Subject: Arc welding robot for our standard cells

We build welding cells for makers of seat frames and exhausts. We need a six-axis arc welding robot on a pedestal, 1,200 a year. Our fixtures are crowded, and a torch cable that swings beside the arm catches on the clamps. On this robot it must stay close to the arm in every pose.

The robot carries 4 kg at the tool face, torch and collision sensor included, with load moments of 10 N m across the wrist and 2.5 N m about the tool's axis. The wrist centre must reach 1,250 mm from the vertical axis. We need 180°/s on the three main axes, 360°/s on the next two and 500°/s at the tool. The base must swing ±150° and the tool ±180°. Repeatability is ±0.1 mm. A knock of 40 N at the wire's tip must stop the robot, and the torch must then find its place again by itself.

We weld with up to 350 A and 1.2 mm wire. The wire feeder weighs 4 kg. Our cabinet gives 200 V three-phase and 2,550 W of motor power in all. The foot takes four M16 screws on a 300 mm square, because some robots go without a pedestal onto our own frames, upright, on a wall or hanging. The pedestal is 600 mm high and stands within 600 mm square on the floor. With pedestal, feeder and torch the robot may weigh 300 kg.

It works two shifts in spatter and grinding dust. Its inner leads must last five years, and the torch cable must come out without disturbing the motor wiring. The robot must meet ISO 10218-1 and hold its pose when the power fails.

Our customers buy by tender, so price decides. We aim at 13,000 euros for the arm and pedestal, without cabinet, feeder and torch.

The designer's answer:

**What the welding job asks of the axes**

The payload is small, so the arm's own weight sets the big drives. I choose links of 160 mm forward to the shoulder, 580 mm for the lower arm, 200 mm of elbow offset and 640 mm of forearm. That gives 160 + 580 + √(640² + 200²) = 1,411 mm to the wrist centre.

The worst static case is the arm stretched level. The second axis, J2, then holds an estimated 411 N m. The worst moving case is the base axis, J1, at full stretch. A runaway at 210°/s (3.67 rad/s) carries about 350 J, so the inertia is 2 × 350 / 3.67² = 52 kg m².

**Where the torch cable goes**

A cable slung over the forearm is cheap, but it is the cable that catches on clamps. I put the feeder behind the elbow and lead the 19 mm cable straight through the hollow J4 axis, along an open-sided forearm and out through a hollow tool flange. The forearm's beam stands on one side only, so the cable lies beside it near the axis.

The motor leads of J5 and J6 also have to cross J4. In one common hole, a cable change would drag on them. The torch cable therefore gets its own 24 mm tube. The leads lie in the 8.75 mm gap between that tube and a sleeve of 41.5 mm bore. This decides the J4 reducer: a large-bore strain wave unit, size 32, with a 46 mm hole.

**Crossing the base without twisting the harness**

The obvious way is up the middle of J1. Robot cable takes 360° of twist a metre, so even ±150° needs 150 / 360 = 417 mm of straight cable. From the foot to the turret's deck there are only 300 mm, and the pedestal can't lend length, because some robots have none.

So the harness doesn't twist. It forks into two U-shaped loops that roll in a channel round the reducer. Each bow moves half as far as J1 turns, and bends to R60. The leads' tightest bend in these bows is an estimated 6.3 diameters, in cable made for 6.

At J4 the leads twist 155° over 0.5 m, or 310° a metre. At J5 it is ±135° over 0.4 m, about 340° a metre. Between turret and elbow the leads run in one conduit under the lower arm's cover. A 14 mm application cable is clipped outside the arm.

**Three heavy axes**

J1 to J3 use cycloidal reducers, whose own main bearings carry the next link. That saves separate bearings and seats.

- J1: a 550 W motor, gears of 24 and 96 teeth and a 32.5:1 reducer give 130:1. The peak of 545 N m accelerates 52 kg m² at 10.5 rad/s², so full speed takes 0.35 s.
- J2: 4.77 N m × 125 = 596 N m from the 1,000 W motor, but the reducer is rated at 412 N m. Against 411 N m there is no margin.
- J3: the 500 W motor gives 160 N m after losses. The payload takes 4 × 9.81 × 0.67 + 10 = 36 N m of it; the rest is for the arm's own weight, which is to be measured.

J2 decides the arm's material. Iron is 2.7 times as dense as aluminium, and J2 has nothing left for it. Lower arm, elbow, forearm and wrist are therefore A356, with elbow and forearm cored to walls of about 7 mm. Plain bending asks little of the metal. If only the lower arm's two side walls, each 12 × 45 mm and 102 mm apart, carried J2's peak of 1,030 N m, they would see 1,030,000 / (102 × 540) = 19 MPa, against about 60 MPa that sand-cast A356 bears in fatigue if tempered to T6. Twist and the arm's ends at the hubs are still to be worked out.

**A wrist with a hole through it**

The wrist's own weight, an estimated 4 kg at 0.15 m, adds about 6 N m to the 10 N m of load. J4 gives (0.64 − 0.3) × 83.3 = 28 N m through a belt and its reducer, after the reducer's drag. J5 is limited by its reducer to 22 N m.

J6 could be driven from the forearm through bevel gears, but these would crowd the hollow middle and add play. I set a 100 W motor and a 30:1 gearhead in a can beside the wrist, and turn the flange by a spur pair of 60 and 90 teeth. The price is a heavier wrist, and leads that cross J5. The gearhead's 2.2 N m × 1.5 gives about 3.2 N m against 2.5.

Ground teeth would cost more. I leave the hardened teeth unground and split the pinion. A C-spring of 108 N at 20 mm turns the halves apart, which holds 108 × 0.02 × 1.5 = 3.2 N m at the flange without play. One crossed roller bearing, 50 × 80 × 13, carries the flange. The 10 N m loads it like 2 × 10 / 0.065 = 310 N, against a rating of 20.9 kN.

**A torch that gives way and returns**

Motor current can't feel the knock reliably: 40 N at 1.9 m is 76 N m at J1, a seventh of its peak torque. A sprung torch holder can. Three pins sit in three 90° vees, which give one seat without play. A 280 N spring would hold the torch more firmly, but a knock straight along the wire would then need about 70 N. I wind the spring from 3 mm wire for 120 N, which gives way at 120 × 70 / 280 = 30 N. It acts 27.5 mm from the tipping rim, and the wire's tip is about 263 mm beyond it, so a sideways 120 × 27.5 / 263 = 13 N tips the torch. The torch's own weight, an estimated 1 kg at 95 mm, takes up to 0.9 N m of the spring's 120 × 0.0275 = 3.3 N m. Any of three switches in series then opens the stop circuit. Phenolic laminate insulates the torch from the wrist.

**Making it for a tender price**

Base and turret are sand-cast grey iron. Except on a wall, their weight loads no lifting axis, and iron is cheap and stiff. The large aluminium links are sand-cast too, because dies for such cored boxes would be dear at 1,200 a year. Sand casting asks for about 1.5° of draft, 3 mm of stock on milled faces, and windows that hold the cores. Shaped covers that repay a simple mould are gravity die cast. Flat covers are laser-cut sheet, which needs no tool.

The pedestal's column is welded from 6 mm plate, between a 520 mm floor plate and a top plate that is ground flat. A cast column with 12 mm walls would add about 30 kg and use up nearly all of the mass limit.

Motors, reducers, bearings, seals, belts, plugs, feeder and contact tip are bought.

**Building and servicing**

The J1 reducer goes into the turret. The harness is threaded through the base and clipped to the turret, and its loops are led into the channel as the two close. Then come the J1 drive, J2, lower arm, elbow, J4, forearm, J5 and the bench-built wrist. Pilots centre the main joints and diamond pins clock them; a notch pair at each axis sets its zero. Leads part at plugs in the elbow's box and the forearm. Grease nipples serve J1 to J3, each with a drain across the reducer.

**Check against the brief**

The model doesn't yet include the changes called for below before release: it still has the tight lead bends and the present arm housings, and it lacks the fixed stops for walls.

- Payload: 4 kg, to be tested, since J2 needs 411 of its 412 N m. The arm must be weighed before release; if J2 needs more, the arm must lose weight or J2 take a larger reducer.
- Wrist moments: met, including the wrist's own weight: 10 + 6 = 16 N m against J5's 22 and J4's 28, and 2.5 N m against J6's 3.2.
- Reach: met, 1,411 mm.
- Speeds: met, 210, 420 and 600°/s. The motors then run at 4,400 to 5,800 rpm, above their rated speed, so only for a move at a time.
- Swing: met except on a wall, ±170° at the base and ±205° at the tool.
- Repeatability: to be tested; there are no encoders on the outputs.
- Knock: missed in some directions. Sideways, 13 N trips it. Pushed back parallel to the tool's axis, the tip takes 120 × 27.5 / 163 = 20 N, and straight along the wire about 30 N, which leaves 10 N for the torch's weight and friction. A push between those two directions runs into the seat and still takes more than 40 N, so I must ask the buyer whether it counts. If it does, spring and seat must be redrawn, since a push that doesn't tip the torch has to overcome the full 120 N. So soft a spring holds the torch less firmly: its seat is to be tested in fast moves and against the pull of the torch cable.
- Return of the torch: to be tested.
- Torch cable close to the arm: to be tested at both ends of J5, where it bows out between forearm and wrist. J4 and J6 together can twist it by 360°, so its life is to be tested too. The welding supply still hangs free behind the feeder, and the application cable makes a loop at the shoulder. Both can catch on clamps, so they need guides, or the buyer must say how much room the fixtures leave there.
- Welding: to be tested for heat. Nipple and insulator are sold for 350 A and the tip for 1.2 mm wire, but the brass tip holder has only about 30 mm² behind its thread. If that overheats, the holder must be made of copper.
- Feeder: met, 4 kg carried behind the elbow.
- Supply: met, 2,500 W at 200 V.
- Foot and pedestal: met, 300 mm square, 600 mm high, 520 mm on the floor. The plugs stand 373 mm behind the axis, above the floor.
- On a wall: missed at full stretch. J1 must then hold more than J2's 411 N m, against its rated 180 N m, so swing or reach must be limited there. Before release, robots for walls need fixed stops, set by J1's true moment to less than arcsin(180 / 411) = 26° from plumb, and the buyer must say whether that swing will do.
- Hanging: to be tested, since the harness loops then roll upside down.
- Mass: met, an estimated 264 kg.
- Spatter and dust: lip seals and closed lead ways are provided; to be tested. Behind the tool flange only a 0.5 mm gap and the bearing's own seals keep dust out; should they fail the test, a lip seal must be added there.
- Five years for the leads: missed where they twist through tight bends, the rest to be tested. Rolling bends and twist are both near the cable's limits, at J5 the leads also twist through a bend of only 3 diameters, and the conduit bends to R60 where it is made for R50. Before release the bends at J5, in the loop before J4 and from that loop into J4 must open to 6 × 6 = 36 mm for the thicker leads. Forearm cover and elbow housing have to grow for this, and since J2 can carry no more, the added weight must be saved elsewhere in the arm.
- Torch cable change: to be tested. The separate tube keeps the cable off the motor wiring, but the sensor's 8 mm socket can't pass the 22 mm bore beside the 19 mm cable. The cable must be drawn out forwards, so its feeder end has to fit the tube. The sensor's housing, torch holder and spring seat must come off first, since the holder's 20 mm bore would stop the socket too.
- ISO 10218-1: to be assessed. All six motors have brakes to hold the pose, which is to be tested with the arm stretched; those of J4 and J5 hold through a belt. A torn belt could let the wrist drop, so the risk assessment must settle whether these axes need a brake behind it. J1's stop pin bends in a runaway and must be renewed. The controller must keep the torch off shoulder and pedestal.
- Price: not costed; bought units and castings must be priced against the 13,000 euros before release. Sand castings, laser-cut covers, unground J6 teeth and reducers that serve as bearings are there for it.

design.py (build123d, millimetres) builds the pieces and their assembly, and ends with product, the parts list, where each made piece names the folder of its shop programs. Its other words: bodies: what moves as one, the first standing still; joins: how the copies of a body hold; joints: a tree, each at 0 in the pose drawn; stops: copies that meet at the end of a range; couples: gears, screws, belts and cables; springs: their two ends; cables: drawn only; order: each copy with the way it comes from, and how far; show: about six seconds of the product at work; stands: false if it is held, hung or bolted down; mounted: what a wall, door or bench holds; bends: pressed aside as the other moves; yearly: how many are made in a year; spec: the ratings, loads, sizes and flows of such a product; drives: what moves each axis; tools: tool points with their payload; unit: two parts of one bought reducer or screw. Part 1 of 5:

FILE: design.py
"""Six-axis arc welding robot, 4 kg, with the torch cable through its arm, on a pedestal."""
import math
from functools import cache
from itertools import accumulate
from typing import NamedTuple

from build123d import *


class Holes(NamedTuple):
    """Holes drilled from one side ("+X" ... "-Z"), starting at a level along that axis; points lie on the two other axes."""
    side: str
    level: float
    points: list
    d: float
    depth: float
    kind: str = "clear"  # clear, tapped, tapped through, reamed
    spot: float = 0  # counterbore or spot face, down to the level
    above: float = 0  # how far the metal may stand above the level
    fine: float = 0  # the pitch of a fine thread
    deep: float = 0  # how far the drill goes on, for a port
    tilt: tuple = (0, 0, 0)  # slanted holes: the piece is turned so far first
    point: float = 140  # the drill's point angle


class Bore(NamedTuple):
    """A round pocket from its mouth to its floor; a fit is H7 and has a lead-in."""
    side: str
    mouth: float
    floor: float
    d: float
    centre: tuple = (0, 0)
    fit: bool = False


class Flat(NamedTuple):
    """A milled face: all within the corners that stands above the level comes off. Walled: it ends at shoulders."""
    side: str
    level: float
    corners: list
    above: float = 8
    walled: bool = False


class Notch(NamedTuple):
    """A radial slot beside a joint's seam. With the axis at its zero, one flat key enters the slots of both links."""
    side: str
    level: float
    inner: float
    outer: float
    angle: float
    centre: tuple = (0, 0)


class Slot(NamedTuple):
    """A straight slot from its mouth to its floor, with round ends."""
    side: str
    mouth: float
    floor: float
    ends: list
    width: float


class Vee(NamedTuple):
    """A straight groove of 90 degrees from its mouth to its root; both ends run out of the metal."""
    side: str
    mouth: float
    root: float
    ends: list


class Round(NamedTuple):
    """A turned piece: (diameter, z) along its outside and its bore, and the chamfer on its square edges."""
    outside: list
    bore: list
    edge: float = 0.5


class Thread(NamedTuple):
    """A fine thread on a turned piece's axis, from its free end inward; a male one ends in a relief."""
    d: float
    start: float
    end: float
    male: bool = False
    pitch: float = 1


class Gear(NamedTuple):
    module: float
    teeth: int
    start: float
    end: float
    backlash: float = 0.03


class Servo(NamedTuple):
    frame: float
    circle: float
    screw: float
    pilot: float
    shaft: float
    reach: float
    key: float
    flange: float
    stator: float
    brake: float
    encoder: float
    grams: float


class Cycloid(NamedTuple):
    d: float
    pilot: float
    length: float
    flange: tuple
    case_screws: tuple  # circle, count, thread
    carrier: float
    carrier_screws: tuple
    gear: float
    bore: float
    dowel: float
    grams: float


class Wave(NamedTuple):
    d: float
    flange: float
    body: float
    depth: float
    out: float
    length: float
    bore: float
    shaft: float
    output: float
    end: float
    case_screws: tuple
    output_screws: tuple
    input_screws: tuple
    dowel: float
    grams: tuple


def ring(circle, count, start=0, centre=(0, 0)):
    return [polar(circle / 2, start + 360 * k / count, centre) for k in range(count)]


def polar(radius, angle, centre=(0, 0)):
    return centre[0] + radius * math.cos(math.radians(angle)), centre[1] + radius * math.sin(math.radians(angle))


def swung(point, angle, centre=(0, 0)):
    """A point turned about the origin, which then moves to a centre."""
    return polar(math.hypot(*point), angle + math.degrees(math.atan2(point[1], point[0])), centre)


def side_by_side(sizes):
    """Where round things lie in a row, 1 apart, measured from its middle."""
    return [sum(sizes[:k]) + k + (d - sum(sizes) - len(sizes) + 1) / 2 for k, d in enumerate(sizes)]


def oblong(u0, u1, v0, v1, radius=0):
    return [(u0, v0, radius), (u1, v0, radius), (u1, v1, radius), (u0, v1, radius)]


def grid(us, vs):
    return [(u, v) for u in us for v in vs]


def seal_seats(level, seal, centre=(0, 0)):
    """Under a reducer's carrier: the recess of its O-ring, and the seat of the seal on its input gear."""
    recess = level + O_GROOVE[1]
    return Bore("-Y", level, recess, seal[1] + 2 * (SEAL_LAND + O_CORD), centre), Bore("-Y", recess, level + SEAL_DEPTH, seal[1], centre, True)


def grease_outlet(level, seal, rim, behind, centre=(0, 0)):
    """From between those two seals, out through the rear of the rim: across the reducer from the nipple."""
    r = seal[1] / 2 + SEAL_LAND - 3
    return (Holes("-Y", level + O_GROOVE[1], [polar(r, 180, centre)], 4, 2, deep=behind - O_GROOVE[1]),
            Holes("-X", centre[0] - rim, [(level + behind, centre[1])], 8, 10, "tapped", 14, 4, 1, rim - r))


def dowel_at(screws, centre=(0, 0), hand=1):
    """Halfway between the first two screws of a ring."""
    return polar(screws[0] / 2, hand * 180 / screws[1], centre)


def dowel_holes(side, level, d, *points):
    return Holes(side, level, points, d, DOWEL[d] / 2 + 1, "reamed")


def sign(side):
    return -1 if side[0] == "-" else 1


def collar_seat(holes):
    """A counterbore on the last of the holes, for a diamond pin's collar."""
    wider, deep = PIN_SEAT
    return Holes(holes.side, holes.level - sign(holes.side) * deep, holes.points[-1:], holes.d, 0, spot=holes.d + wider, above=deep)


def gland_seat(at, slant, deep):
    """The spot face and thread of a conduit's gland, which points out at a slant in the arm's plane."""
    across, along = swung(at[::2], 90 - slant)
    return Holes("+Z", along, [(across, at[1])], GLAND, 14, "tapped", GLAND_BOSS + 2, 10, 1.5, deep, (0, slant - 90, 0))


def loop_clip_holes(hand):
    """For the two clips that hold a J1 loop's upper run, square to a pad with draft on the turret's skirt."""
    out, up = swung((RUN_R, UPPER_RUN), DRAFT)
    points = grid((-RUN_CLIP_PITCH / 2, RUN_CLIP_PITCH / 2), (up - RUN_CLIP_REACH,))
    return Holes("+X", out - RUN / 2 - RUN_CLIP_WALL, points, 5, 12, "tapped", tilt=(0, -DRAFT, hand * (RUN_CLIP_AT - 180)), point=118)


# ---------------------------------------------------------------- sizes
# Each link has its own frame, on its joint: x forward, y away from the lower arm's side, z up.
SHOULDER = (160, 430)
LOWER_ARM, ELBOW_OFFSET, FOREARM, WRIST = 580, 200, 640, 220
TOOL_ALONG, TOOL_OFF, TORCH_ANGLE = 310, 135.5, 45
LEAN, RISE, BEND = 35, 34, 108

DRAFT, STOCK, LEAD_IN, SHEET = 1.5, 3, 0.5, 2
PLATE_EDGE, CAST_EDGE = 0.5, 0.4  # how far the edges of plates, and of the castings' milled faces, are broken
RELIEF, CLINCH_HOLE = (2, 0.7), 5.4  # a thread's relief, wide and deep; the hole of an M4 self-clinching nut
PITCH = {3: 0.5, 4: 0.7, 5: 0.8, 6: 1, 8: 1.25, 10: 1.5, 12: 1.75, 16: 2}
TAP_DRILL = {3: 2.5, 4: 3.3, 5: 4.2, 6: 5, 8: 6.8, 10: 8.5, 12: 10.2, 16: 14}
CLEAR = {3: 3.4, 4: 4.5, 5: 5.5, 6: 6.6, 8: 9, 10: 11, 16: 18}
HEAD = {3: (5.5, 2.5), 4: (7, 3), 5: (8.5, 4), 6: (10, 5), 8: (13, 6), 10: (16, 8), 16: (24, 14)}  # ISO 4762: head, key
FLAT_HEAD = 6.72  # ISO 10642 M3
WASHER = {5: (10, 5.3, 1), 6: (12, 6.4, 1.6), 8: (16, 8.4, 1.6), 12: (24, 13, 2.5), 16: (30, 17, 3)}  # ISO 7089, 300 HV: outside, bore, thickness
DOWEL = {3: 10, 4: 10, 6: 16, 10: 24}  # ISO 2338: length
# A pilot or one round dowel centres each joint. A diamond pin sets its turn, and leaves room for the scatter of the distance between the two.
DIAMOND_LAND, DIAMOND_PLAY = {3: 0.6, 4: 0.8, 6: 0.8, 10: 1}, 0.02  # the width of its two lands, and how far they lie under size
DIAMOND_SHANK = {3: 3.01, 4: 4.015, 6: 6.015, 10: 10.02}  # ISO 286 p6, a press fit in H7
PIN_COLLAR, PIN_SEAT = (1, 1), (1.5, 1.2)  # its collar is shut in between the joint's faces: how much wider than the pin, and how high
NOTCH = (6, 3)  # wide and deep, for the zeroing key
GLAND, GLAND_BOSS, GLAND_BORE, GLAND_LENGTH = 32, 46, 26, 24  # M32 x 1.5 conduit glands

# Drives, to catalogue sizes
SERVO_550 = Servo(80, 90, 6, 70, 16, 35, 5, 8, 82, 35, 26, 2800)
SERVO_1000 = Servo(130, 145, 8, 110, 22, 55, 6, 12, 90, 34, 28, 7300)
SERVO_500 = Servo(100, 115, 8, 95, 16, 40, 5, 10, 88, 34, 26, 4300)
SERVO_200 = Servo(60, 70, 4, 50, 11, 30, 4, 6, 55, 24, 18, 1100)
SERVO_150 = Servo(40, 46, 4, 30, 8, 25, 3, 5, 60, 29, 18, 800)
SERVO_100 = Servo(40, 46, 4, 30, 8, 20, 3, 5, 48, 29, 18, 650)
CYCLOID_50 = Cycloid(222, 192, 68, (36, 58), (208, 12, 8), 150, (120, 9, 10), 76, 54, 6, 14600)
CYCLOID_42 = Cycloid(159, 130, 65, (34, 54), (145, 16, 6), 112, (88, 9, 10), 35, 22, 6, 6300)
CYCLOID_25 = Cycloid(133, 112, 62, (34, 52), (123, 16, 5), 94, (70, 9, 8), 28, 16, 4, 3800)
WAVE_32 = Wave(147, 11, 115, 32.5, 25, 65.5, 46, 54, 97, 64, (132, 12, 5), (78, 12, 5), (55, 6, 4), 4, (3060, 900, 400))
WAVE_17 = Wave(84, 7, 64, 28.5, 20, 56.5, 19, 24, 54, 32, (74, 12, 3), (40, 12, 3), (25.5, 6, 3), 3, (680, 200, 120))
J1_RATIO, ARM_RATIO, J4_RATIO, J5_RATIO, GEARHEAD_RATIO = 32.5, 125, 50, 80, 30
# J1's gears are hobbed last, in tempered steel of 300 HB, so no quench warps them. Their flanks see 330 MPa, and 570 at peak torque; they mesh freely up to 0.16 off their centres.
J1_WHEEL, J1_PINION = Gear(1.25, 96, 0, 12, 0.06), Gear(1.25, 24, 13, 26, 0.06)
J6_THINNING = 0.07  # of every tooth, since they are hardened and not ground; the scissor gear takes the play out
J6_WHEEL, J6_PINION, J6_SCISSOR = Gear(1, 90, 17, 27, J6_THINNING), Gear(1, 60, 4, 9.5, J6_THINNING), Gear(1, 60, 9.5, 14, J6_THINNING)
O_CORD, O_GROOVE, CARRIER_THREAD, DISCS, CENTRE_GEAR, PLUG_LENGTH = 2, (2.7, 1.6), 18, 52, 72, 20
J4_BEARING, J6_BEARING = (100, 125, 13), (50, 80, 13)
J1_SEAL, J2_SEAL, J3_SEAL, J4_SEAL, J6_SEAL = (50, 65, 8), (35, 52, 7), (28, 40, 7), (100, 120, 6), (60, 74, 6)
SEAL_DEPTH, SEAL_LAND, GREASE_GAP = 9, 7, 1.5
SHAFT_THREAD, DRAW_BOLT = {22: 8, 16: 5}, 35  # DIN 332 D in a motor's shaft; the length of the bolt that holds its input gear
MOTOR_PLUGS = ("Motor plug", 17), ("Encoder plug", 12)  # by their threads, neither fits the other's socket
BELT_PITCH, BELT_WIDTH, BELT_BACK, BELT_LAND, GROOVE, GROOVE_DEPTH = 3, 9, 0.8, 0.38, 2, 1.3  # HTD 3M
J4_TEETH, J5_TEETH = (48, 80, 150), (40, 40, 291)  # motor pulley, driven pulley, belt
PULLEY_GAP, PULLEY_FLANGE, PULLEY_FACE, PULLEY_SCREW, PULLEY_LENGTH, PULLEY_HUB = {"J4": 8, "J5": 6}, 1.2, 10.3, 16, 19.5, 24
J2_LEAD, ARM_LEAD, WRIST_LEAD, SIGNAL_LEAD, TORCH_CABLE = 9, 8, 6, 5, 19  # the leads are screened robot cable, for 360 degrees of twist a metre and rolling bends of 6 diameters
WRIST_LEADS = (WRIST_LEAD, SIGNAL_LEAD)
# Split grommets: hole, bores, wall. Each hole passes its leads' plugs, one after the other
GROMMETS = {"Lid": (28, (J2_LEAD, SIGNAL_LEAD), 4), "Neck": (28, (ARM_LEAD, SIGNAL_LEAD), 6), "Can": (16, WRIST_LEADS, 6), "Torch cable": (32, (22,), 2), "Feeder lead": (20, (SIGNAL_LEAD,), 2)}

# Pedestal
PEDESTAL, COLUMN, COLUMN_WALL = 600, 336, 6
FLOOR_PLATE, FLOOR_THICK, TOP_PLATE, TOP_THICK, TOP_VENT = 520, 15, 348, 19.5, 60
ANCHORS = Holes("+Z", FLOOR_THICK, grid((-215, 215), (-215, 215)), 18, FLOOR_THICK)
FEET = grid((-150, 150), (-150, 150))
TOP_PLATE_HOLES = Holes("+Z", TOP_THICK, FEET, 16, TOP_THICK, "tapped through")
FOOT_DOWELS = dowel_holes("-Z", 0, 10, *ring(360, 2, 45))
TOP_PLATE_DOWELS = FOOT_DOWELS._replace(side="+Z", level=TOP_THICK, deep=FOOT_DOWELS.depth + 0.1, point=118)

# Base
DRUM_R, DRUM_TOP, DRUM_WALL, FOOT_TOP, FOOT_RIB = 157, 149, 9, 22, 8
FOOT = [(212, 0, 28), (130, 42, 10), (130, -42, 10)]
FOOT_SLOPE = [(0, -STOCK), (250, -STOCK), (250, FOOT_TOP + STOCK), (194, FOOT_TOP + STOCK), (150, 58), (0, 58)]
BASE_REAR, BASE_BOX_HALF, BASE_BOX_TOP, BATTERY_TOP = -280, 101, 132, 158
BATTERY_BOX, BATTERY_ROOM = oblong(-272, -190, -86, 86, 8), oblong(-265, -197, -71, 71, 6)
WEB, J1_SEAT, BASE_BORE = (38, 53), 56, 72
# The harness crosses J1 in two U-shaped loops, which roll in a channel round the reducer, so no lead twists. Each bow travels half as far as J1 turns.
# The far loop (hand 1) has the leads of J1, J2 and the application cable, the near one the arm harness. Their angles count from the rear.
CHANNEL_WALL, CHANNEL_FLOOR, CHANNEL_FILLET = (103, 115), 9, 10  # the radii of the wall that carries the web
HANDS, RUN, RUN_R, BOW_R, BOW_AT, LANDING_AT, FORK_R = (1, -1), 22, 129, 60, 140, 45, 35
LOWER_RUN = CHANNEL_FLOOR + RUN / 2
UPPER_RUN = LOWER_RUN + 2 * BOW_R
DRUM_BORE = [(DRUM_R - DRUM_WALL, CHANNEL_FLOOR), (DRUM_R - DRUM_WALL - 3, DRUM_TOP + STOCK)]
BASE_BOX_ROOM = oblong(-90, 90, CHANNEL_FLOOR, BASE_BOX_TOP - 8, 8)
LINER_SPAN, LINER_THICK = (58, 148), 0.5  # where the bows and upper runs lean on the drum
BASE_WINDOW, BATTERY_HOLE = oblong(-76, 76, 19, 106, 10), (-231, -8)
# J1's stop is a soft steel pin in a urethane sleeve, met at 171.5 degrees. At full speed and reach it bends about 40 degrees to take the 350 J, and is then renewed.
STOP_AT, STOP_PIN, STOP_SLEEVE = (-175, 0), (20, 70), 28
STOP_SOCKET = Holes("+Z", 134, [STOP_AT], STOP_PIN[0], 40, "reamed", STOP_SLEEVE + 1, 4)
STOP_BOSS, STOP_BOSS_END, BULKHEAD = 46, 84, oblong(-40, 40, 0, BASE_BOX_TOP)
BOARD_AT, BOARD, BOARD_LEVEL = (-231, 37), (58, 56, 1.6), 138
BOARD_HOLES = grid((-24, 24), (-23, 23))
BATTERY_AT, BATTERY, STRAP_HALF, STRAP_WIDTH, STRAP_THICK = (-231, -43), (32, 53, 17), 31, 16, 1
FOOT_BOLTS = Holes("+Z", FOOT_TOP, FEET, 18, FOOT_TOP, spot=33, above=6)
J1_CARRIER_SCREWS = Holes("-Z", 45, ring(*CYCLOID_50.carrier_screws[:2]), 11, J1_SEAT - 45, spot=18, above=15)
J1_CARRIER_DOWEL = dowel_holes("+Z", J1_SEAT, CYCLOID_50.dowel, dowel_at(CYCLOID_50.carrier_screws))
DRAIN_R, DRAIN_TURN, DRAIN_LEVEL, DRAIN_RING = 60, 140, sum(WEB) / 2, 6  # J1's old grease leaves under the reducer and through the web
DRAIN_HEADING = 125  # it bridges the channel where the far loop lies still
DRAIN_END, DRAIN_OFFSET = polar(DRAIN_R, DRAIN_TURN - DRAIN_HEADING)
J1_SUMP = Holes("+Z", J1_SEAT - O_GROOVE[1], [polar(DRAIN_R, DRAIN_TURN)], 5, 6, spot=10.5, above=O_GROOVE[1])
J1_DRAIN = Holes("+X", DRUM_R, [(DRAIN_OFFSET, DRAIN_LEVEL)], 10, 12, "tapped", fine=1, deep=DRUM_R - DRAIN_END + 2, tilt=(0, 0, -DRAIN_HEADING), point=118)
BASE_COVER, BASE_COVER_SCREWS = 216, Holes("-Z", 4.5, ring(202, 4, 45), 4, 9, "tapped")
BASE_COVER_SEAT = Bore("-Z", 0, BASE_COVER_SCREWS.level, BASE_COVER + 1)
BATTERY_LID_SCREWS = Holes("+Z", BATTERY_TOP, grid((-262, -200), (-78, 78)), 4, 9, "tapped")
BOARD_SCREWS = Holes("+Z", BOARD_LEVEL, [(BOARD_AT[0] + u, BOARD_AT[1] + v) for u, v in BOARD_HOLES], 3, 7, "tapped")
STRAP_SCREWS = Holes("+Z", BOARD_LEVEL, [(BATTERY_AT[0] + u, BATTERY_AT[1]) for u in (-26, 26)], 3, 8, "tapped")
CONNECTOR_SCREWS = Holes("-X", BASE_REAR, grid((-86, 86), (18, 66, 114)), 5, 11, "tapped")
CONNECTOR_PLATE, CONNECTOR_THICK = oblong(-95, 95, 8, 124, 8), 3
SOCKETS = {"Base": ((-42, 66), 42), "Signal": ((42, 66), 36)}  # place and coupling thread: neither takes the other's plug
HARNESS, ARM_HARNESS, EYE, EYE_THICK = 32, 20.5, 44, 10
BASE_EYE = Holes("-X", -174, [(0, 44)], EYE, 0, spot=EYE, above=EYE_THICK)  # grips the harness before it forks into J1's loops
EARTH_SCREW = Holes("-X", -260, [(-62, 36)], 4, 11, "tapped", 20, 3)
BASE_PORTS = [(1.5, 61), (1.5, 90)]
PLATE_EARTH, LUG_THICK = (0, 34), 0.8
BASE_TOOLING = Holes("+Z", WEB[1] + 1, ring(188, 6, 30), 9, WEB[1] - WEB[0] + 2)  # bolt it down on the mill
BASE_CUTS = [
    Flat("-Z", 0, oblong(-300, 200, -200, 200)), BASE_COVER_SEAT, J1_CARRIER_SCREWS, BASE_COVER_SCREWS, FOOT_DOWELS, collar_seat(FOOT_DOWELS),
    Flat("+Z", BATTERY_TOP, oblong(-280, -182, -95, 95)), Bore("+Z", DRUM_TOP + 4, DRUM_TOP, 2 * DRUM_R + 4),
    Bore("+Z", J1_SEAT + 4, J1_SEAT, CYCLOID_50.carrier, fit=True), J1_CARRIER_DOWEL, collar_seat(J1_CARRIER_DOWEL), J1_SUMP, Notch("+Z", DRUM_TOP, DRUM_R - 16, DRUM_R + 1, 90),
    *(Flat("+Z", BOARD_LEVEL, oblong(-263, -199, *span, 5), 4, True) for span in ((-70.5, -15.5), (6, 68))), FOOT_BOLTS, BATTERY_LID_SCREWS, BOARD_SCREWS, STRAP_SCREWS,
    STOP_SOCKET, Flat("-X", BASE_REAR, oblong(-110, 110, -5, 140)), CONNECTOR_SCREWS, EARTH_SCREW, BASE_EYE]

# Turret
TURRET_PARTING, TURRET_FLOOR, DECK = 168, 163, 300
J1_CASE = J1_SEAT + CYCLOID_50.flange[1]
TUB = [(0, J1_CASE - STOCK), (114, J1_CASE - STOCK), (116, 153, 5), (158, 153, 3), (159, TURRET_PARTING), (158, 187, 5), (150, 190, 4), (147, DECK - STOCK, 6), (0, DECK - STOCK)]
TUB_ROOM = [(0, TURRET_FLOOR + 2), (142, TURRET_FLOOR + 2, 8), (139, DECK - 12, 8), (0, DECK - 12)]
GEAR_ROOM = [(0, 90), (94, 90), (93, 150, 4), (0, 150)]
NOSE, NOSE_TOP = [(110, -72), (194, -36, 14), (194, 36, 14), (110, 72)], 200
# Rows of a flowing link: level, from and to across, from and to in y, corner radius on the near and on the far side.
POST = [(175, 45, 150, -78, 52, 20, 40), (230, 52, 168, -86, 48, 20, 38), (290, 62, 196, -94, 36, 20, 32), (350, 74, 226, -100, 6, 18, 24), (390, 78, 238, -102, -26, 16, 18), (430, 80, 240, -102, -36, 16, 16)]
POST_ROOM = [(200, 60, 138, -68, 38, 12, 30), (240, 64, 162, -78, 37, 12, 28), (290, 72, 186, -85, 26, 12, 24), (333, 81, 207, -90, 5, 12, 18)]
SHOULDER_R, SHOULDER_RIM, J2_SEAT, J2_MOTOR = 92, -110, -58, -25
TURRET_BOX = [(-90, 212, 14), (-42, 186, 20), (62, 184, 20), (152, 238, 14), (150, 288, 14), (86, 313, 20), (-90, 303, 14)]
TURRET_BOX_ROOM = [(-74, 221, 8), (-38, 201, 12), (58, 199, 12), (137, 246, 8), (136, 279, 8), (84, 299, 12), (-74, 289, 8)]
TURRET_BOX_FACE, TURRET_BOX_BACK = -200, -84
TURRET_PASSAGE, TURRET_BOX_CORNER = oblong(-60, 70, 203, 280, 14), [(62, 207, 6), (139, 250, 6), (138, 280, 6), (62, 299, 6)]
# The conduit is one length of very flexible corrugated polyurethane, made for bends of R50. Its glands are sunk and only its middle is clipped, so 0.5 m bends at each joint:
# to R65 at the ends of J2's range and R60 at those of J3, which is over 7 diameters of its thickest lead.
CONDUIT, CONDUIT_FOOT, CONDUIT_SLANT = 34, (24, -172, 246), 43
TURRET_GLAND = gland_seat(CONDUIT_FOOT, CONDUIT_SLANT, 20)
# The gland stands in a partition. The well before it opens upward, for the conduit to swing in, and is walled off from the turret's inside
WELL = [*(swung((2, v), CONDUIT_SLANT, CONDUIT_FOOT[::2]) + (3,) for v in (60, -58)), (137, 246, 8), (137, 282, 10), (165, 316), (58, 330), (40, 296, 8)]
WELL_WALLS, WELL_FLOOR = [swung(c[:2], CONDUIT_SLANT, CONDUIT_FOOT[::2]) for c in oblong(-TURRET_GLAND.depth - 1, 150, -100, 100)], (-145, -136)
WELL_DRAIN = Holes("-Z", 183, [(66, -188)], 6.8, 29)
TURRET_EYE = Holes("-Y", -108, [(-19, 226)], EYE, 0, spot=EYE, above=EYE_THICK)  # grips the arm harness before the conduit
SHOULDER_PAD, POST_PAD = [(*swung(c[:2], 72, SHOULDER), 4) for c in oblong(85, 106, -13, 13)], oblong(-46, -10, 338, 360, 3)
POST_PAD_HOLES = Holes("+X", 234, [(-38, 349), (-18, 349)], 5, 10, "tapped")
LIFTING_HOLES, LIFTING_BOLT, AIR_PORT = Holes("+Z", DECK, grid((-70,), (-138, 138)), 12, 20, "tapped", 26, 7), 20, (-57, 257)
LID_R, LID_FRONT, LID_SIDE, LID_RIM, LID_THICK = 141, 46, -76, 12, 5
DOME_R, DOME_HIGH = 50, 16
J1_MOTOR = (-(J1_WHEEL.teeth + J1_PINION.teeth) * J1_WHEEL.module / 2, 0)
LID_GROMMET = (0, 88)
LID_SCREWS = Holes("+Z", DECK, [polar(135, a) for a in (80, 120, 160, 205)] + [(37, -67), (40, 30), (-40, -70)], 5, 10, "tapped")
TURRET_BOX_SCREWS = Holes("-Y", TURRET_BOX_FACE, [(-82, 222), (-80, 294), (10, 301), (10, 192), (103, 218), (144, 262)], 5, 11, "tapped")
J1_CASE_SCREWS = Holes("-Z", J1_CASE, ring(*CYCLOID_50.case_screws[:2]), 8, 15, "tapped")
J1_CASE_DOWEL = dowel_holes("-Z", J1_CASE, CYCLOID_50.dowel, dowel_at(CYCLOID_50.case_screws))
J1_MOTOR_SCREWS = Holes("+Z", TURRET_FLOOR, ring(SERVO_550.circle, 4, 45, J1_MOTOR), 6, 11, "tapped")
J2_CARRIER_SCREWS = Holes("+Y", -40, ring(*CYCLOID_42.carrier_screws[:2], 0, SHOULDER), 11, -40 - J2_SEAT)
J2_CARRIER_DOWEL = dowel_holes("-Y", J2_SEAT, CYCLOID_42.dowel, dowel_at(CYCLOID_42.carrier_screws, SHOULDER))
J2_DRAIN = grease_outlet(J2_SEAT, J2_SEAL, SHOULDER_R - 2, 9, SHOULDER)
J2_MOTOR_SCREWS = Holes("+Y", J2_MOTOR, ring(SERVO_1000.circle, 4, 45, SHOULDER), 8, 15, "tapped")
STOP_OUTLINE, STOP_TOOTH, STOP_FLANGE, STOP_HIGH = oblong(-11, 11, -29, 29, 5), oblong(-11, 11, -12, 12, 2), 11, 24  # the flange lies in a pocket, whose ends take the blow
STOP_HOLES = Holes("+Z", 4, [(0, -20), (0, 20)], 9, 4, spot=14, above=STOP_FLANGE - 4)
STOP_SCREWS = Holes("-Z", TURRET_PARTING + 10, [(-STOP_AT[0], y) for x, y in STOP_HOLES.points], 8, 14, "tapped")
STOP_POCKET = [(math.copysign(abs(u) + 0.2, u) - STOP_AT[0], math.copysign(abs(v) + 0.05, v), r - 0.5) for u, v, r in STOP_OUTLINE]
BOOT_AT, BOOT_FACE, BOOT_WINDOW, PORT_HOLE = (-168, 256), -88, 32, 16.5
BOOT_PLATE = oblong(BOOT_AT[0] - 30, BOOT_AT[0] + 30, BOOT_AT[1] - 31, BOOT_AT[1] + 31, 5)
BOOT_SCREWS = Holes("-X", BOOT_FACE, ring(69, 4, 45, BOOT_AT), 4, 9, "tapped")
J1_NIPPLE = Holes("+Z", TURRET_FLOOR, [(-10, 66)], 6, 14, "tapped through", 14, 4)
PIPE, PIPE_SEAT = Round([(50, -101), (50, -4), (56, -4), (56, 0), (50.05, 0), (50.05, 16)], [(44, -101), (44, 16)], 0.8), 151  # keeps J1's grease out of the reducer's bore
RUN_CLIP_AT, RUN_CLIP_PITCH, RUN_CLIP_WIDTH, RUN_CLIP_WALL, RUN_CLIP_REACH = 45, 16, 12, 1, 18
RUN_CLIP_SCREWS, RUN_CLIP_PAD = [loop_clip_holes(hand) for hand in HANDS], oblong(-RUN_CLIP_PITCH, RUN_CLIP_PITCH, -10, 34)
RISE_R, RISE_SLOT_ENDS, RISE_SLOT_WIDTH, RISE_SLOT_FOOT = 35, (24, 34), 25, 144  # behind its clips each loop rises through a cored slot, which passes the plugs
TURRET_TOOLING = Holes("+Z", TURRET_FLOOR + 3, [polar(121, a) for a in (88, 116)], 6.6, 15)  # these and the slots bolt it down on the mill
TURRET_CUTS = [
    Flat("-Z", J1_CASE, oblong(-120, 120, -120, 120)), Bore("-Z", J1_CASE, J1_CASE + 12, CYCLOID_50.pilot, fit=True),
    Bore("-Z", PIPE_SEAT - 2, PIPE_SEAT, 58), Bore("-Z", PIPE_SEAT, TURRET_FLOOR + 3, 50, fit=True),
    Flat("-Z", STOP_SCREWS.level, STOP_POCKET, 11, True), J1_CASE_SCREWS, J1_CASE_DOWEL, collar_seat(J1_CASE_DOWEL), STOP_SCREWS, WELL_DRAIN, Notch("-Z", TUB[2][1], DRUM_R - 8, DRUM_R + 6, 90),
    Flat("+Z", DECK, oblong(-160, LID_FRONT + 4, LID_SIDE - 4, 160, 10), 5, True), Bore("+Z", TURRET_FLOOR + 3, TURRET_FLOOR, 106, J1_MOTOR),
    Bore("+Z", TURRET_FLOOR, TURRET_FLOOR - 5, SERVO_550.pilot, J1_MOTOR, True), LID_SCREWS, J1_MOTOR_SCREWS, J1_NIPPLE, LIFTING_HOLES,
    Flat("-Y", TURRET_BOX_FACE, oblong(-100, 160, 175, 320)), Bore("-Y", SHOULDER_RIM - 4, SHOULDER_RIM, 2 * SHOULDER_R + 4, SHOULDER),
    Bore("-Y", SHOULDER_RIM, J2_SEAT - 3, CYCLOID_42.d + 5, SHOULDER), Bore("-Y", J2_SEAT - 3, J2_SEAT, CYCLOID_42.carrier, SHOULDER, True),
    *seal_seats(J2_SEAT, J2_SEAL, SHOULDER), *J2_DRAIN, J2_CARRIER_DOWEL, collar_seat(J2_CARRIER_DOWEL), TURRET_BOX_SCREWS, TURRET_EYE, Notch("-Y", SHOULDER_RIM, SHOULDER_R - 12, SHOULDER_R + 4, 180, SHOULDER),
    Bore("+Y", J2_MOTOR + 4, J2_MOTOR, 176, SHOULDER), Bore("+Y", J2_MOTOR, J2_CARRIER_SCREWS.level, SERVO_1000.pilot, SHOULDER, True), J2_CARRIER_SCREWS, J2_MOTOR_SCREWS,
    Flat("-X", BOOT_FACE, oblong(-212, -135, 221, 291, 9), 3, True), Bore("-X", BOOT_FACE, BOOT_FACE + 17, BOOT_WINDOW, BOOT_AT), BOOT_SCREWS]
WHEEL_BLANK = Round([(122.5, 0), (122.5, 12)], [(CYCLOID_50.gear, 0), (CYCLOID_50.gear, 2), (54, 2), (54, 12)], 0.3)
WHEEL_SCREWS = Holes("+Z", 12, ring(65, 6), 4.5, 10)
J1_PINION_BLANK = Round([(26, 0), (26, 13), (32.5, 13), (32.5, 26)], [(16, 0), (16, 26)], 0.3)
J1_PINION_SCREW = Holes("+Y", 13, [(0, 6)], 4, 7, "tapped through")

# Lower arm
ARM = [(-22, -44, 24, -146, -118, 9, 9), (20, -74, 50, -178, -117, 10, 12), (62, -82, 56, -209, -117, 10, 14), (105, -82, 52, -224, -120, 10, 16), (200, -78, 41, -224, -131, 10, 16), (330, -73, 41, -224, -131, 10, 16),
       (425, -66, 45, -224, -131, 10, 16), (455, -63, 49, -219, -116, 10, 16), (495, -58, 54, -186, -78, 10, 16), (535, -56, 56, -146, -57, 10, 14), (580, -50, 50, -108, -55, 10, 12), (622, -32, 32, -81, -55, 9, 9)]
ARM_CHANNEL = [(-30, -27, 7, -250, -153, 2, 8), (20, -61, 37, -250, -154, 2, 12), (62, -70, 44, -250, -160, 2, 14), (105, -70, 40, -250, -170, 2, 14), (200, -66, 29, -250, -176, 2, 12), (330, -61, 29, -250, -176, 2, 12),
               (425, -54, 33, -250, -175, 2, 12), (455, -51, 37, -250, -166, 2, 12), (495, -46, 42, -250, -136, 2, 14), (535, -44, 44, -250, -104, 2, 14), (580, -37, 37, -250, -90, 2, 12), (630, -16, 16, -250, -88, 2, 8)]
ARM_ROOM = [(92, -73, 44, -160, -127, 6, 8), (200, -70, 33, -168, -138, 6, 9), (330, -65, 33, -168, -138, 6, 9), (425, -58, 37, -167, -139, 6, 9), (455, -55, 41, -157, -125, 6, 9), (495, -50, 46, -126, -88, 6, 9)]
ARM_WINDOWS = [(-20, 165), (-17, 270), (-14, 385)]  # core supports
HUB2_R, HUB2_FACE, HUB3_R, HUB3_FACE, J3_SEAT = 86, -150, 73, -85, 2
J2_CASE, J3_CASE, ARM_TOP = J2_SEAT - CYCLOID_42.flange[1], J3_SEAT - CYCLOID_25.flange[1], (0, LOWER_ARM)
ARM_FACE = -221
ARM_COVER = [(-76, 168, 6), (-48, 160, 6), (6, 128, 20), (30, 100, 6), (49, 100, 6), (38, 200, 200), (38, 330, 200), (41, 418, 6), (-40, 446, 8), (-63, 430, 6)]
ARM_COVER_SCREWS = Holes("-Y", ARM_FACE, [(-67, 178), (39, 110), (33, 170), (-63, 336), (31, 340), (-55, 424), (33, 410)], 5, 11, "tapped")
J2_CASE_SCREWS = Holes("-Y", -138, ring(*CYCLOID_42.case_screws[:2]), 6.6, J2_CASE + 138, spot=13, above=90)
J3_CASE_SCREWS = Holes("-Y", -74, ring(*CYCLOID_25.case_screws[:2], 0, ARM_TOP), 5.5, J3_CASE + 74, spot=11, above=100)
ARM_DOWELS = [dowel_holes("+Y", level, unit.dowel, dowel_at(unit.case_screws, centre)) for level, unit, centre in ((J2_CASE, CYCLOID_42, (0, 0)), (J3_CASE, CYCLOID_25, ARM_TOP))]
# Just past each end of J2 and J3 a buffer lands: the lower two on the turret's box
BUFFERS = [Holes(side, level, [at], 8, 13, "tapped", 38, 5) for side, level, at in (("+X", 54, (-152, 160)), ("+X", 59, (-122, 475)), ("-X", -94, (-152, 160)), ("-X", -77, (-122, 485)))]
BUFFER, BUFFER_BOSS = (30, 22), 36
NIPPLES = [Holes("-Y", HUB2_FACE + 3, [(8, -36)], 6, 14, "tapped through", 14, 6), Holes("-Y", HUB3_FACE - 1, [(0, 590)], 6, 15, "tapped through", 14, 8)]
CLIPS, CLIP_REACH, CLIP_WALL = [(-16, 295, 90), (-16, 330, 90)], 28, 2  # x, z and heading of the conduit
CLIP_SCREWS = Holes("-Y", -180, [polar(CLIP_REACH, turn - 90, (x, z)) for x, z, turn in CLIPS], 6, 12, "tapped", 18, 4)
ARM_CUTS = [
    Flat("-Y", ARM_FACE, oblong(-90, 60, 70, 470)), ARM_COVER_SCREWS, J2_CASE_SCREWS, J3_CASE_SCREWS, *NIPPLES, CLIP_SCREWS,
    Bore("+Y", J2_CASE + 6, J2_CASE, 2 * HUB2_R + 4), Bore("+Y", J2_CASE, J2_CASE - 14, CYCLOID_42.pilot, fit=True),
    Bore("+Y", J3_CASE + 6, J3_CASE, 2 * HUB3_R + 4, ARM_TOP), Bore("+Y", J3_CASE, J3_CASE - 13, CYCLOID_25.pilot, ARM_TOP, True), *ARM_DOWELS, *map(collar_seat, ARM_DOWELS),
    Notch("+Y", J2_CASE, HUB2_R - 6, HUB2_R + 4, 180), Notch("+Y", J3_CASE, HUB3_R - 6, HUB3_R + 4, 0, ARM_TOP), *BUFFERS]

# Elbow housing
J4_AXIS, J4_SPAN, J4_SLANT = (0, ELBOW_OFFSET), 128.1, -47
LOBE = polar(J4_SPAN, J4_SLANT, J4_AXIS)
ELBOW_REAR, ELBOW_FRONT, J4_SEAT, J4_MOTOR = 38, 186, 148, 85
PEAR_REAR, PEAR_FRONT = [(*J4_AXIS, 66), (0, 95, 42), (*LOBE, 51)], [(*J4_AXIS, 90), (0, 99, 46), (*LOBE, 51)]
PEAR_ROOM = [(-20, 150, 32), (0, 96, 36), (*LOBE, 44), (62, 178, 29)]
BELT_OPENING, BELT_ROOM = [(*J4_AXIS, 50), (*LOBE, 42)], {x: [(*J4_AXIS, r), (0, 96, 35), (*LOBE, 43.5)] for x, r in ((ELBOW_REAR + 18, 62.5), (J4_SEAT - 18, 73.5))}
BELT_COVER = [(*J4_AXIS, 65), (*LOBE, 50)]
ELBOW_R, ELBOW_RIM, J3_MOTOR = 77, -48, 28
NECK, NECK_ROOM = [(0, 0, 68), (140, 68, 32), (76, 90, 22)], [(100, 26, 16), (138, 66, 22), (84, 76, 16)]
ELBOW_BOX, ELBOW_BOX_FACE = [(43, 180, 9), (116, 112, 9), (129, 198, 30), (140, 310, 9), (59, 315, 9), (43, 260, 20)], -108
ELBOW_BOX_WALL = [ELBOW_BOX[0], (53, 166, 4), (105, 161.5, 3), (105, 124, 4), (117.5, 124, 4), *ELBOW_BOX[2:]]  # notched behind the cover, for the gland
ELBOW_BOX_ROOM = [(52, 185, 5), (117, 179.5, 5), (120, 199, 22), (130, 301, 5), (66, 305, 5), (52, 259, 12)]
CONDUIT_HEAD, CONDUIT_RISE = (77, -82, 168), 85
ELBOW_GLAND = gland_seat(CONDUIT_HEAD, CONDUIT_RISE + 180, 22)
J3_LUG, J3_LUG_END, J3_LUG_WEB = oblong(101.5, 130.5, 73, 108, 6), -134, oblong(106, 121, 98, 136, 4)  # meets the upper buffers
J3_OUTLET = (106, 34)
J3_OUTLET_HOLE = Holes("+Y", 21, [J3_OUTLET], GROMMETS["Neck"][0], 7, spot=GROMMETS["Neck"][0] + 8, above=5)
MOTOR_PLATE, PLATE_EARS, PLATE_THICK = oblong(-31, 51, -31, 31, 9), [(42, -21), (42, 21)], 4
J4_PLATE_SCREWS = Holes("-X", J4_MOTOR, [swung(ear, J4_SLANT + 180, LOBE) for ear in PLATE_EARS], 4, 9, "tapped")
# A guard stands between the J4 pulley and the leads that twist behind it. Its skirt covers rim and belt on the side of the box
J4_GUARD_SCREWS = Holes("-X", 62, [swung((66, v), J4_SLANT, J4_AXIS) for v in (-16, 16)], 4, 9, "tapped", 14, 4)
J4_GUARD_R, J4_GUARD_EYE, SKIRT_AT, SKIRT_HALF, SKIRT_END = 47, 46, -44, 20, 80
LEAD_WAY = [(39, -47), (53, -76), (58, -76), (58, -40), (39, -40)]  # the rear wall slopes away from those leads
LOOP_CLIP_SCREW, LOOP_BUNDLE, LOOP_REACH, LOOP_WALL = Holes("-Y", -79, [(67, 264)], 4, 10, "tapped", 16, 4), 14, 14, 1.5  # grips the leads of J5 and J6 above their plugs
J3_CARRIER_SCREWS = Holes("+Y", 15, ring(*CYCLOID_25.carrier_screws[:2]), 9, 15 - J3_SEAT)
J3_CARRIER_DOWEL = dowel_holes("-Y", J3_SEAT, CYCLOID_25.dowel, dowel_at(CYCLOID_25.carrier_screws))
J3_DRAIN = grease_outlet(J3_SEAT, J3_SEAL, ELBOW_R - 2, 7)
J3_MOTOR_SCREWS = Holes("+Y", J3_MOTOR, ring(SERVO_500.circle, 4, 45), 8, 17, "tapped")
J4_CASE_SCREWS = Holes("+X", J4_SEAT, ring(*WAVE_32.case_screws[:2], 0, J4_AXIS), 5, 10, "tapped")
CAP_CIRCLE, CAP_DOWEL, LOBE_COVER, J4_NOTCH = (162, 6, 30), (162, 12), 78, (66, 79, 0)
J4_CAP_SCREWS = Holes("+X", ELBOW_FRONT, ring(*CAP_CIRCLE, J4_AXIS), 5, 10, "tapped")
ELBOW_DOWELS = [dowel_holes("+X", level, WAVE_32.dowel, dowel_at(circle, J4_AXIS)) for level, circle in ((J4_SEAT, WAVE_32.case_screws), (ELBOW_FRONT, CAP_DOWEL))]
ACCESSORY_SCREWS = Holes("+X", ELBOW_FRONT, [(-20, 83), (20, 83)], 4, 9, "tapped through")
LOBE_SCREWS = Holes("+X", ELBOW_FRONT, ring(67, 4, 0, LOBE), 4, 9, "tapped through")
BRACKET_SCREWS = Holes("-X", ELBOW_REAR, [polar(58, a, J4_AXIS) for a in (20, 90, 160, 215)], 6, 13, "tapped")
BELT_COVER_SCREWS = Holes("-X", ELBOW_REAR, [polar(46, a, LOBE) for a in (38, -19, -76, -133)], 4, 9, "tapped")
ELBOW_BOX_SCREWS = Holes("-Y", ELBOW_BOX_FACE, [(53, 184), (111.5, 133), (129, 300), (67, 304)], 4, 9, "tapped")
ELBOW_CUTS = [
    Flat("-Y", ELBOW_BOX_FACE, [(36, 174, 11), (97, 117, 11), (126, 117, 11), (149, 322, 11), (36, 322, 11)], 4, True), Bore("-Y", ELBOW_RIM - 4, ELBOW_RIM, 2 * ELBOW_R + 2),
    Bore("-Y", ELBOW_RIM, J3_SEAT - 3, CYCLOID_25.d + 4), Bore("-Y", J3_SEAT - 3, J3_SEAT, CYCLOID_25.carrier, fit=True), *seal_seats(J3_SEAT, J3_SEAL), ELBOW_BOX_SCREWS, LOOP_CLIP_SCREW,
    *J3_DRAIN, J3_CARRIER_DOWEL, collar_seat(J3_CARRIER_DOWEL), Notch("-Y", ELBOW_RIM, ELBOW_R - 11, ELBOW_R + 3, 0),
    Flat("+Y", J3_MOTOR, oblong(-52, 52, -52, 52, 10), 4, True), Bore("+Y", J3_MOTOR, J3_CARRIER_SCREWS.level, SERVO_500.pilot, fit=True), J3_CARRIER_SCREWS, J3_MOTOR_SCREWS,
    J3_OUTLET_HOLE, Flat("+X", ELBOW_FRONT, oblong(-95, 140, 40, 295)), Bore("+X", ELBOW_FRONT, J4_SEAT, WAVE_32.d + 1, J4_AXIS, True),
    Bore("+X", J4_SEAT, J4_SEAT - 20, WAVE_32.body, J4_AXIS, True), J4_CASE_SCREWS, J4_CAP_SCREWS, *ELBOW_DOWELS, *map(collar_seat, ELBOW_DOWELS), LOBE_SCREWS, ACCESSORY_SCREWS,
    Flat("-X", ELBOW_REAR, [(-80, 110, 10), (0, 110), (70, 46, 10), (150, 46, 10), (150, 280, 10), (-80, 280, 10)], 6, True),
    J4_PLATE_SCREWS._replace(spot=16, above=4), J4_GUARD_SCREWS, BRACKET_SCREWS, BELT_COVER_SCREWS]
J4_OUTPUT, ROOT, ROOT_PILOT = J4_SEAT + WAVE_32.out, 205, 48
J4_CAP = Round([(147.92, -5), (147.92, 0), (176, 0), (176, 7), (150, 7), (146, 17)], [(125.02, -5), (125.02, 8.5), (120, 8.5), (120, 15), (102, 15), (102, 17)])  # the outer ring slides, and floats 0.5
J4_CAP_CUTS = [Holes("+Z", 7, ring(*CAP_CIRCLE), 5.5, 7), Holes("+Z", 7, [dowel_at(CAP_DOWEL)], WAVE_32.dowel, 8, "reamed"), Notch("+Z", 17, *J4_NOTCH)]
J4_SHAFT = Round([(107, -2.5), (107, 8), (100.02, 8), (100.02, 32), (ROOT_PILOT - 0.03, 32), (ROOT_PILOT - 0.03, 36)], [(97, -2.5), (97, 0), (64, 0), (64, 11), (50, 13), (50, 27), (42, 27), (42, 36)])
ROOT_CIRCLE, ROOT_DOWEL = (62, 6, 45), dowel_at(WAVE_32.output_screws)
SHAFT_DOWELS = [Holes(side, level, [ROOT_DOWEL], WAVE_32.dowel, 33, "reamed") for side, level in (("+Z", 32), ("-Z", 0))]  # one hole, with a pin in each end
J4_SHAFT_CUTS = [Holes("+Z", 13, ring(*WAVE_32.output_screws[:2]), 5.5, 13, spot=9.5, above=19), Holes("+Z", 32, ring(*ROOT_CIRCLE), 6, 12, "tapped"),
                 SHAFT_DOWELS[0], *map(collar_seat, SHAFT_DOWELS)]
J4_SLEEVE = Round([(50.05, 0), (50.05, 14), (44.5, 14), (44.5, 136)], [(41.5, 0), (41.5, 136)], 0.4)
GUIDE, GUIDE_WALL, GUIDE_SPAN = 24, 1, (42, 306)  # the torch cable's own tube through J4 and past the J5 motor
J4_LEADS = [(d, polar(16.5, angle)) for d, angle in zip(2 * WRIST_LEADS, (144, 168, 192, 216))]  # of J5 and J6, between that tube and the sleeve
J4_PULLEY = Round([(67, 0), (67, 36), (75.63, 36), (75.63, 46)], [(64, 0), (64, 3), (46, 3), (46, 11), (63, 11), (63, 46)], 0.3)
J4_PULLEY_SCREWS = Holes("+Z", 11, ring(*WAVE_32.input_screws[:2]), 4.5, 8)

# Wire feeder and its bracket
SHELF, BRACKET_THICK, BRACKET_HALF, BRACKET_TOP, SHELF_END, BRACKET_BEND, BRACKET_EYE = 138, 5, 64, 268, -150, 7, 72
APRON, APRON_SIDE = [(-24, 124), (-88, 54, 8), (-106, 54, 8), (-106, 124)], -BRACKET_HALF - 2 * BRACKET_BEND - BRACKET_THICK
BRACKET_CORNER, APRON_SADDLE = 36, (-94, 90, 180)
FEEDER_FEET, FEEDER_PAD, FEEDER_SLOT = grid((-130, -60), (-28, 28)), 8, (18, 8.5)
BUSH, BUSH_COLLAR, BUSH_HOLE = (6.2, 8, 12), (18, 3), 8.5  # each bush passes the shelf and goes 7 into the pad
FEEDER, FEEDER_DRIVE, FEEDER_MOTOR = (-156, -34, -46, 40, 238), (-97, 190), 125
INSULATOR_OUTLINE = oblong(SHELF_END, FEEDER[1], FEEDER[2] - 4, FEEDER[3] + 4, 6)
FEEDER_OUTLET = (95, 131)

# Forearm
FORE = [(216, -48, 50, -117, 48, 2, 44), (228, -67, 69, -117, 68, 2, 62), (246, -73, 75, -117, 72, 2, 66), (296, -64, 75, -117, 52, 2, 56), (345, -48, 71, -117, -5, 2, 40),
        (385, -35, 63, -117, -38, 2, 27), (425, -28, 56, -117, -50, 2, 20), (505, -31, 47, -117, -57, 2, 16), (575, -43, 45, -117, -59, 2, 14), (FOREARM, -46, 46, -117, -59, 2, 14)]
ROOT_ROOM = [(222, -42, 44, -140, 42, 2, 38), (233, -60, 62, -140, 61, 2, 55), (250, -66, 69, -140, 65, 2, 59), (300, -56, 69, -140, 41, 2, 47)]
BEAM_ROOM = [(290, -55, 67, -132, 46, 2, 50), (345, -41, 64, -132, -16, 2, 33), (385, -28, 56, -132, -47, 2, 20), (425, -22, 50, -132, -57, 2, 14), (505, -25, 41, -132, -64, 2, 10), (575, -37, 39, -132, -66, 2, 8), (FOREARM, -39, 39, -132, -66, 2, 8)]
COLLAR_R, COLLAR_END, TIP_R, TIP_RIM, FORE_FACE, FORE_SIDE, THROAT, THROAT_AT = 74, 242, 47, -54, -112, -130, 74, 300
FORE_WALL, FORE_RIB = 7, oblong(-45, 80, -80, 80)  # round the throat, and a rib across it that carries the J5 motor's posts
TIP, J5_SEAT, J5_MOTOR, J5_SPAN, J5_SLANT = (FOREARM, 0), -66, -96, 376.5, -5
J5_MOTOR_AT = polar(-J5_SPAN, J5_SLANT, TIP)
J5_PLATE, J5_EARS = oblong(-21, 42, -21, 21, 4), [(33, -13), (33, 13)]
J5_PLATE_SCREWS = Holes("-Y", J5_MOTOR, [swung(ear, J5_SLANT, J5_MOTOR_AT) for ear in J5_EARS], 4, 9, "tapped")
# The J6 motor's leads are clipped in the forearm's root only. From there they lie loose in guides, on a guard over the J5 belt, so J5 twists 0.4 m of them.
GUARD, GUARD_THICK, GUARD_GAP, GUARD_POSTS, LEAD_REACH = [(-275, 0, 21), (0, 0, 21)], 1.5, 3, [(u, 0) for u in (-220, -140, -60)], 12
GUARD_SCREWS = Holes("-Y", FORE_FACE, [swung(post, J5_SLANT, TIP) for post in GUARD_POSTS], 4, 9, "tapped")
LEAD_CLIP_SCREW = Holes("-Y", -80, [(322, -10)], 4, 9, "tapped", 16, 4)
J5_CASE_SCREWS = Holes("+Y", J5_SEAT, ring(*WAVE_17.case_screws[:2], 0, TIP), 3, 8, "tapped")
J5_CASE_DOWEL = dowel_holes("+Y", J5_SEAT, WAVE_17.dowel, dowel_at(WAVE_17.case_screws, TIP, -1))
FORE_SCREWS = Holes("-Y", FORE_FACE, [(224, 8), (282, 68), (252, -64), (350, 62), (348, -39), (421, 49), (418, -21), (508, 39), (507, -23), (577, -35), polar(37, -15, TIP)], 4, 9, "tapped")
ROOT_SCREWS = Holes("+X", 220, ring(*ROOT_CIRCLE), 6.6, 220 - ROOT)
ROOT_BACK_FACE = Bore("+X", ROOT_SCREWS.level + 6, ROOT_SCREWS.level, THROAT)
FORE_CUTS = [
    Flat("-Y", FORE_FACE, oblong(205, 695, -82, 82)), FORE_SCREWS, GUARD_SCREWS, LEAD_CLIP_SCREW, J5_PLATE_SCREWS._replace(spot=16, above=4),
    Bore("+Y", TIP_RIM + 5, TIP_RIM, 2 * TIP_R + 4, TIP), Bore("+Y", TIP_RIM, J5_SEAT, WAVE_17.d + 1, TIP), Bore("+Y", J5_SEAT, J5_SEAT - 16, WAVE_17.body, TIP, True), J5_CASE_SCREWS,
    J5_CASE_DOWEL, collar_seat(J5_CASE_DOWEL), Notch("+Y", TIP_RIM, TIP_R - 7, TIP_R + 4, 90, TIP), dowel_holes("-X", ROOT, WAVE_32.dowel, ROOT_DOWEL), Notch("-X", ROOT, *J4_NOTCH),
    Flat("-X", ROOT, oblong(-85, 85, -85, 85)), Bore("-X", ROOT, ROOT_SCREWS.level + 3, ROOT_PILOT, fit=True), ROOT_SCREWS._replace(side="-X", level=ROOT, depth=18)]
COVER_EDGE = [(FORE_FACE + STOCK, 0.6), (-117, 1.2), (-123, 2.2), (-127.5, 5), (FORE_SIDE, 11)]  # y, and how far inside the beam's outline
COVER_ROOM = [(FORE_FACE + 4, 5.4), (-122, 6.6), (FORE_SIDE + 4, 11)]
FORE_COVER_HOLES = Holes("-Y", -125, FORE_SCREWS.points, 4.5, 13, spot=8, above=7)
FORE_COVER_CUTS = [Flat("+Y", FORE_FACE, oblong(205, 695, -82, 82)), FORE_COVER_HOLES]
J5_PULLEY = Round([(34.5, 0), (34.5, 5), (37.44, 5), (37.44, 15)], [(32, 0), (32, 3), (19, 3), (19, 11), (32, 11), (32, 15)], 0.3)
J5_PULLEY_SCREWS = Holes("+Z", 11, ring(*WAVE_17.input_screws[:2]), 3.4, 8)
J5_SLEEVE = Round([(22, -2), (22, 0), (18.04, 0), (18.04, 6), (17.4, 7), (17.4, 79)], [(15, -2), (15, 79)], 0.4)  # ends in the guard

# Wrist
WRIST_ARM = [(0, -40, 40, -54, -35, 8, 6), (80, -44, 37, -55, -35, 8, 6), (150, -47, 29, -55, -33, 8, 6), (190, -47, 26, -55, -26, 8, 6)]
WRIST_R, WRIST_FACE, WRIST_INSIDE, RING_REAR, RING_JOINT, RING_FRONT = 43, -52, -38, 168, 198, 217
J5_OUTPUT, J6_SLANT, J6_NOTCH = J5_SEAT + WAVE_17.out, -96, (51, 62, 25)
CAN_AT = polar((J6_WHEEL.teeth + J6_PINION.teeth) * J6_WHEEL.module / 2, J6_SLANT)
GEAR_CASE = [(0, 0, 58), (-44, 18, 13), (-45, 0, 13), (-44, -38, 13), (*CAN_AT, 38)]
CAN, CAN_WALL, CAN_SPAN, CAN_SEAM = 62, 2, (38, 164), 5.5
CAN_SEAT, GEARHEAD_SEAT, PINION_SEAT = 168.5, 176, 6
# One preloaded crossed roller bearing carries the tool flange. A ring clamps its outer race in the wrist body, and a nut its inner race on the flange
J6_JOURNAL, J6_SEAT, J6_FLOOR, J6_ROOM, J6_BOSS, J6_EYE, SEAL_SEAT = J6_BEARING[0], 169, 182, 97, (82, 162), 59, (208, 214.5)
J6_CLAMP, J6_CLAMP_SCREWS = (96, 72, 3), Holes("+X", J6_FLOOR - 0.1, ring(87, 8, J6_SLANT + 22.5), 3, 8, "tapped")  # outside, bore, thickness
J6_NUT, NUT_THREAD = Round([(58, -6), (58, 0)], [(47, -6), (47, 0)], 0.4), Thread(48, -6, 0)
J6_NUT_HOLES = Holes("-Z", -6, ring(53, 2), 2.5, 6)  # for a pin spanner
GEARHEAD = (50, 11, 58, 36, 10, 19.5)  # nose and its length, body, length, shaft and its length
GEARHEAD_SCREWS = Holes("+X", 181, ring(38, 4, J6_SLANT + 45, CAN_AT), 4.5, 5)
J6_COVER_SCREWS = Holes("+X", RING_JOINT, [polar(52.5, a) for a in (-5, 55, 115, 160)] + [(-46, -39), (31, -50)], 3, 8, "tapped")
J6_DOWELS = Holes("+X", RING_JOINT, [polar(52.5, a) for a in (25, 200)], 3, 6, "reamed")
J5_OUTPUT_SCREWS = Holes("+Y", WRIST_INSIDE, ring(*WAVE_17.output_screws[:2]), 3.4, WRIST_INSIDE - J5_OUTPUT)
J5_OUTPUT_DOWEL = Holes("-Y", J5_OUTPUT, [dowel_at(WAVE_17.output_screws, hand=-1)], WAVE_17.dowel, WRIST_INSIDE - J5_OUTPUT + 1, "reamed")
WRIST_SIDE_SCREWS = Holes("-Y", -55.5, grid((179, 192), (10, -30)), 4, 11, "tapped", 9, 4, deep=13)  # one closes J6's grease hole
# From the J5 sleeve to the can, the J6 motor's leads lie shut in between a tray and a cover, away from spatter and the torch cable
TRAY_LEVEL, DUCT_LEVEL, DUCT_ROOF, DUCT_TOP, DUCT_END = -34.5, -22, -18.2, -15, 32.5
DUCT_JOINT, CAN_INLET = TRAY_LEVEL + GUARD_THICK, (DUCT_LEVEL, CAN_AT[1])
DUCT = [(-14.5, 15, 13), (-14.5, -12, 6), (-24, -27, 7), (-12, -44, 10), (-12, -87, 20), (DUCT_END, -87, 3.5), (DUCT_END, -62, 3.5), (12, -56, 6), (12, -44, 6), (24, -27, 7), (14.5, -12, 6), (14.5, 15, 13)]
DUCT_ROOM = [(-11, 11.5, 9), (-8.5, -44, 30), (-8.5, -83.5, 16.5), (DUCT_END - 4, -83.5, 3), (DUCT_END - 4, -67, 3), (8.5, -60.5, 6), (11, 11.5, 9)]
DUCT_SCREWS = Holes("+Y", TRAY_LEVEL, grid((-16, 16), (-27,)), 3, 8, "tapped")
DUCT_HOLES = Holes("+Y", DUCT_TOP - 5, DUCT_SCREWS.points, CLEAR[3], DUCT_TOP - 5 - DUCT_JOINT, spot=6.5, above=6)
DUCT_CUTS = [Flat("-Y", DUCT_JOINT, oblong(-30, 40, -100, 20)), Flat("-Y", DUCT_ROOF, oblong(DUCT_END - 12, DUCT_END + 8, CAN_AT[1] - 8, CAN_AT[1] + 8, 4.5), 16, True), DUCT_HOLES]
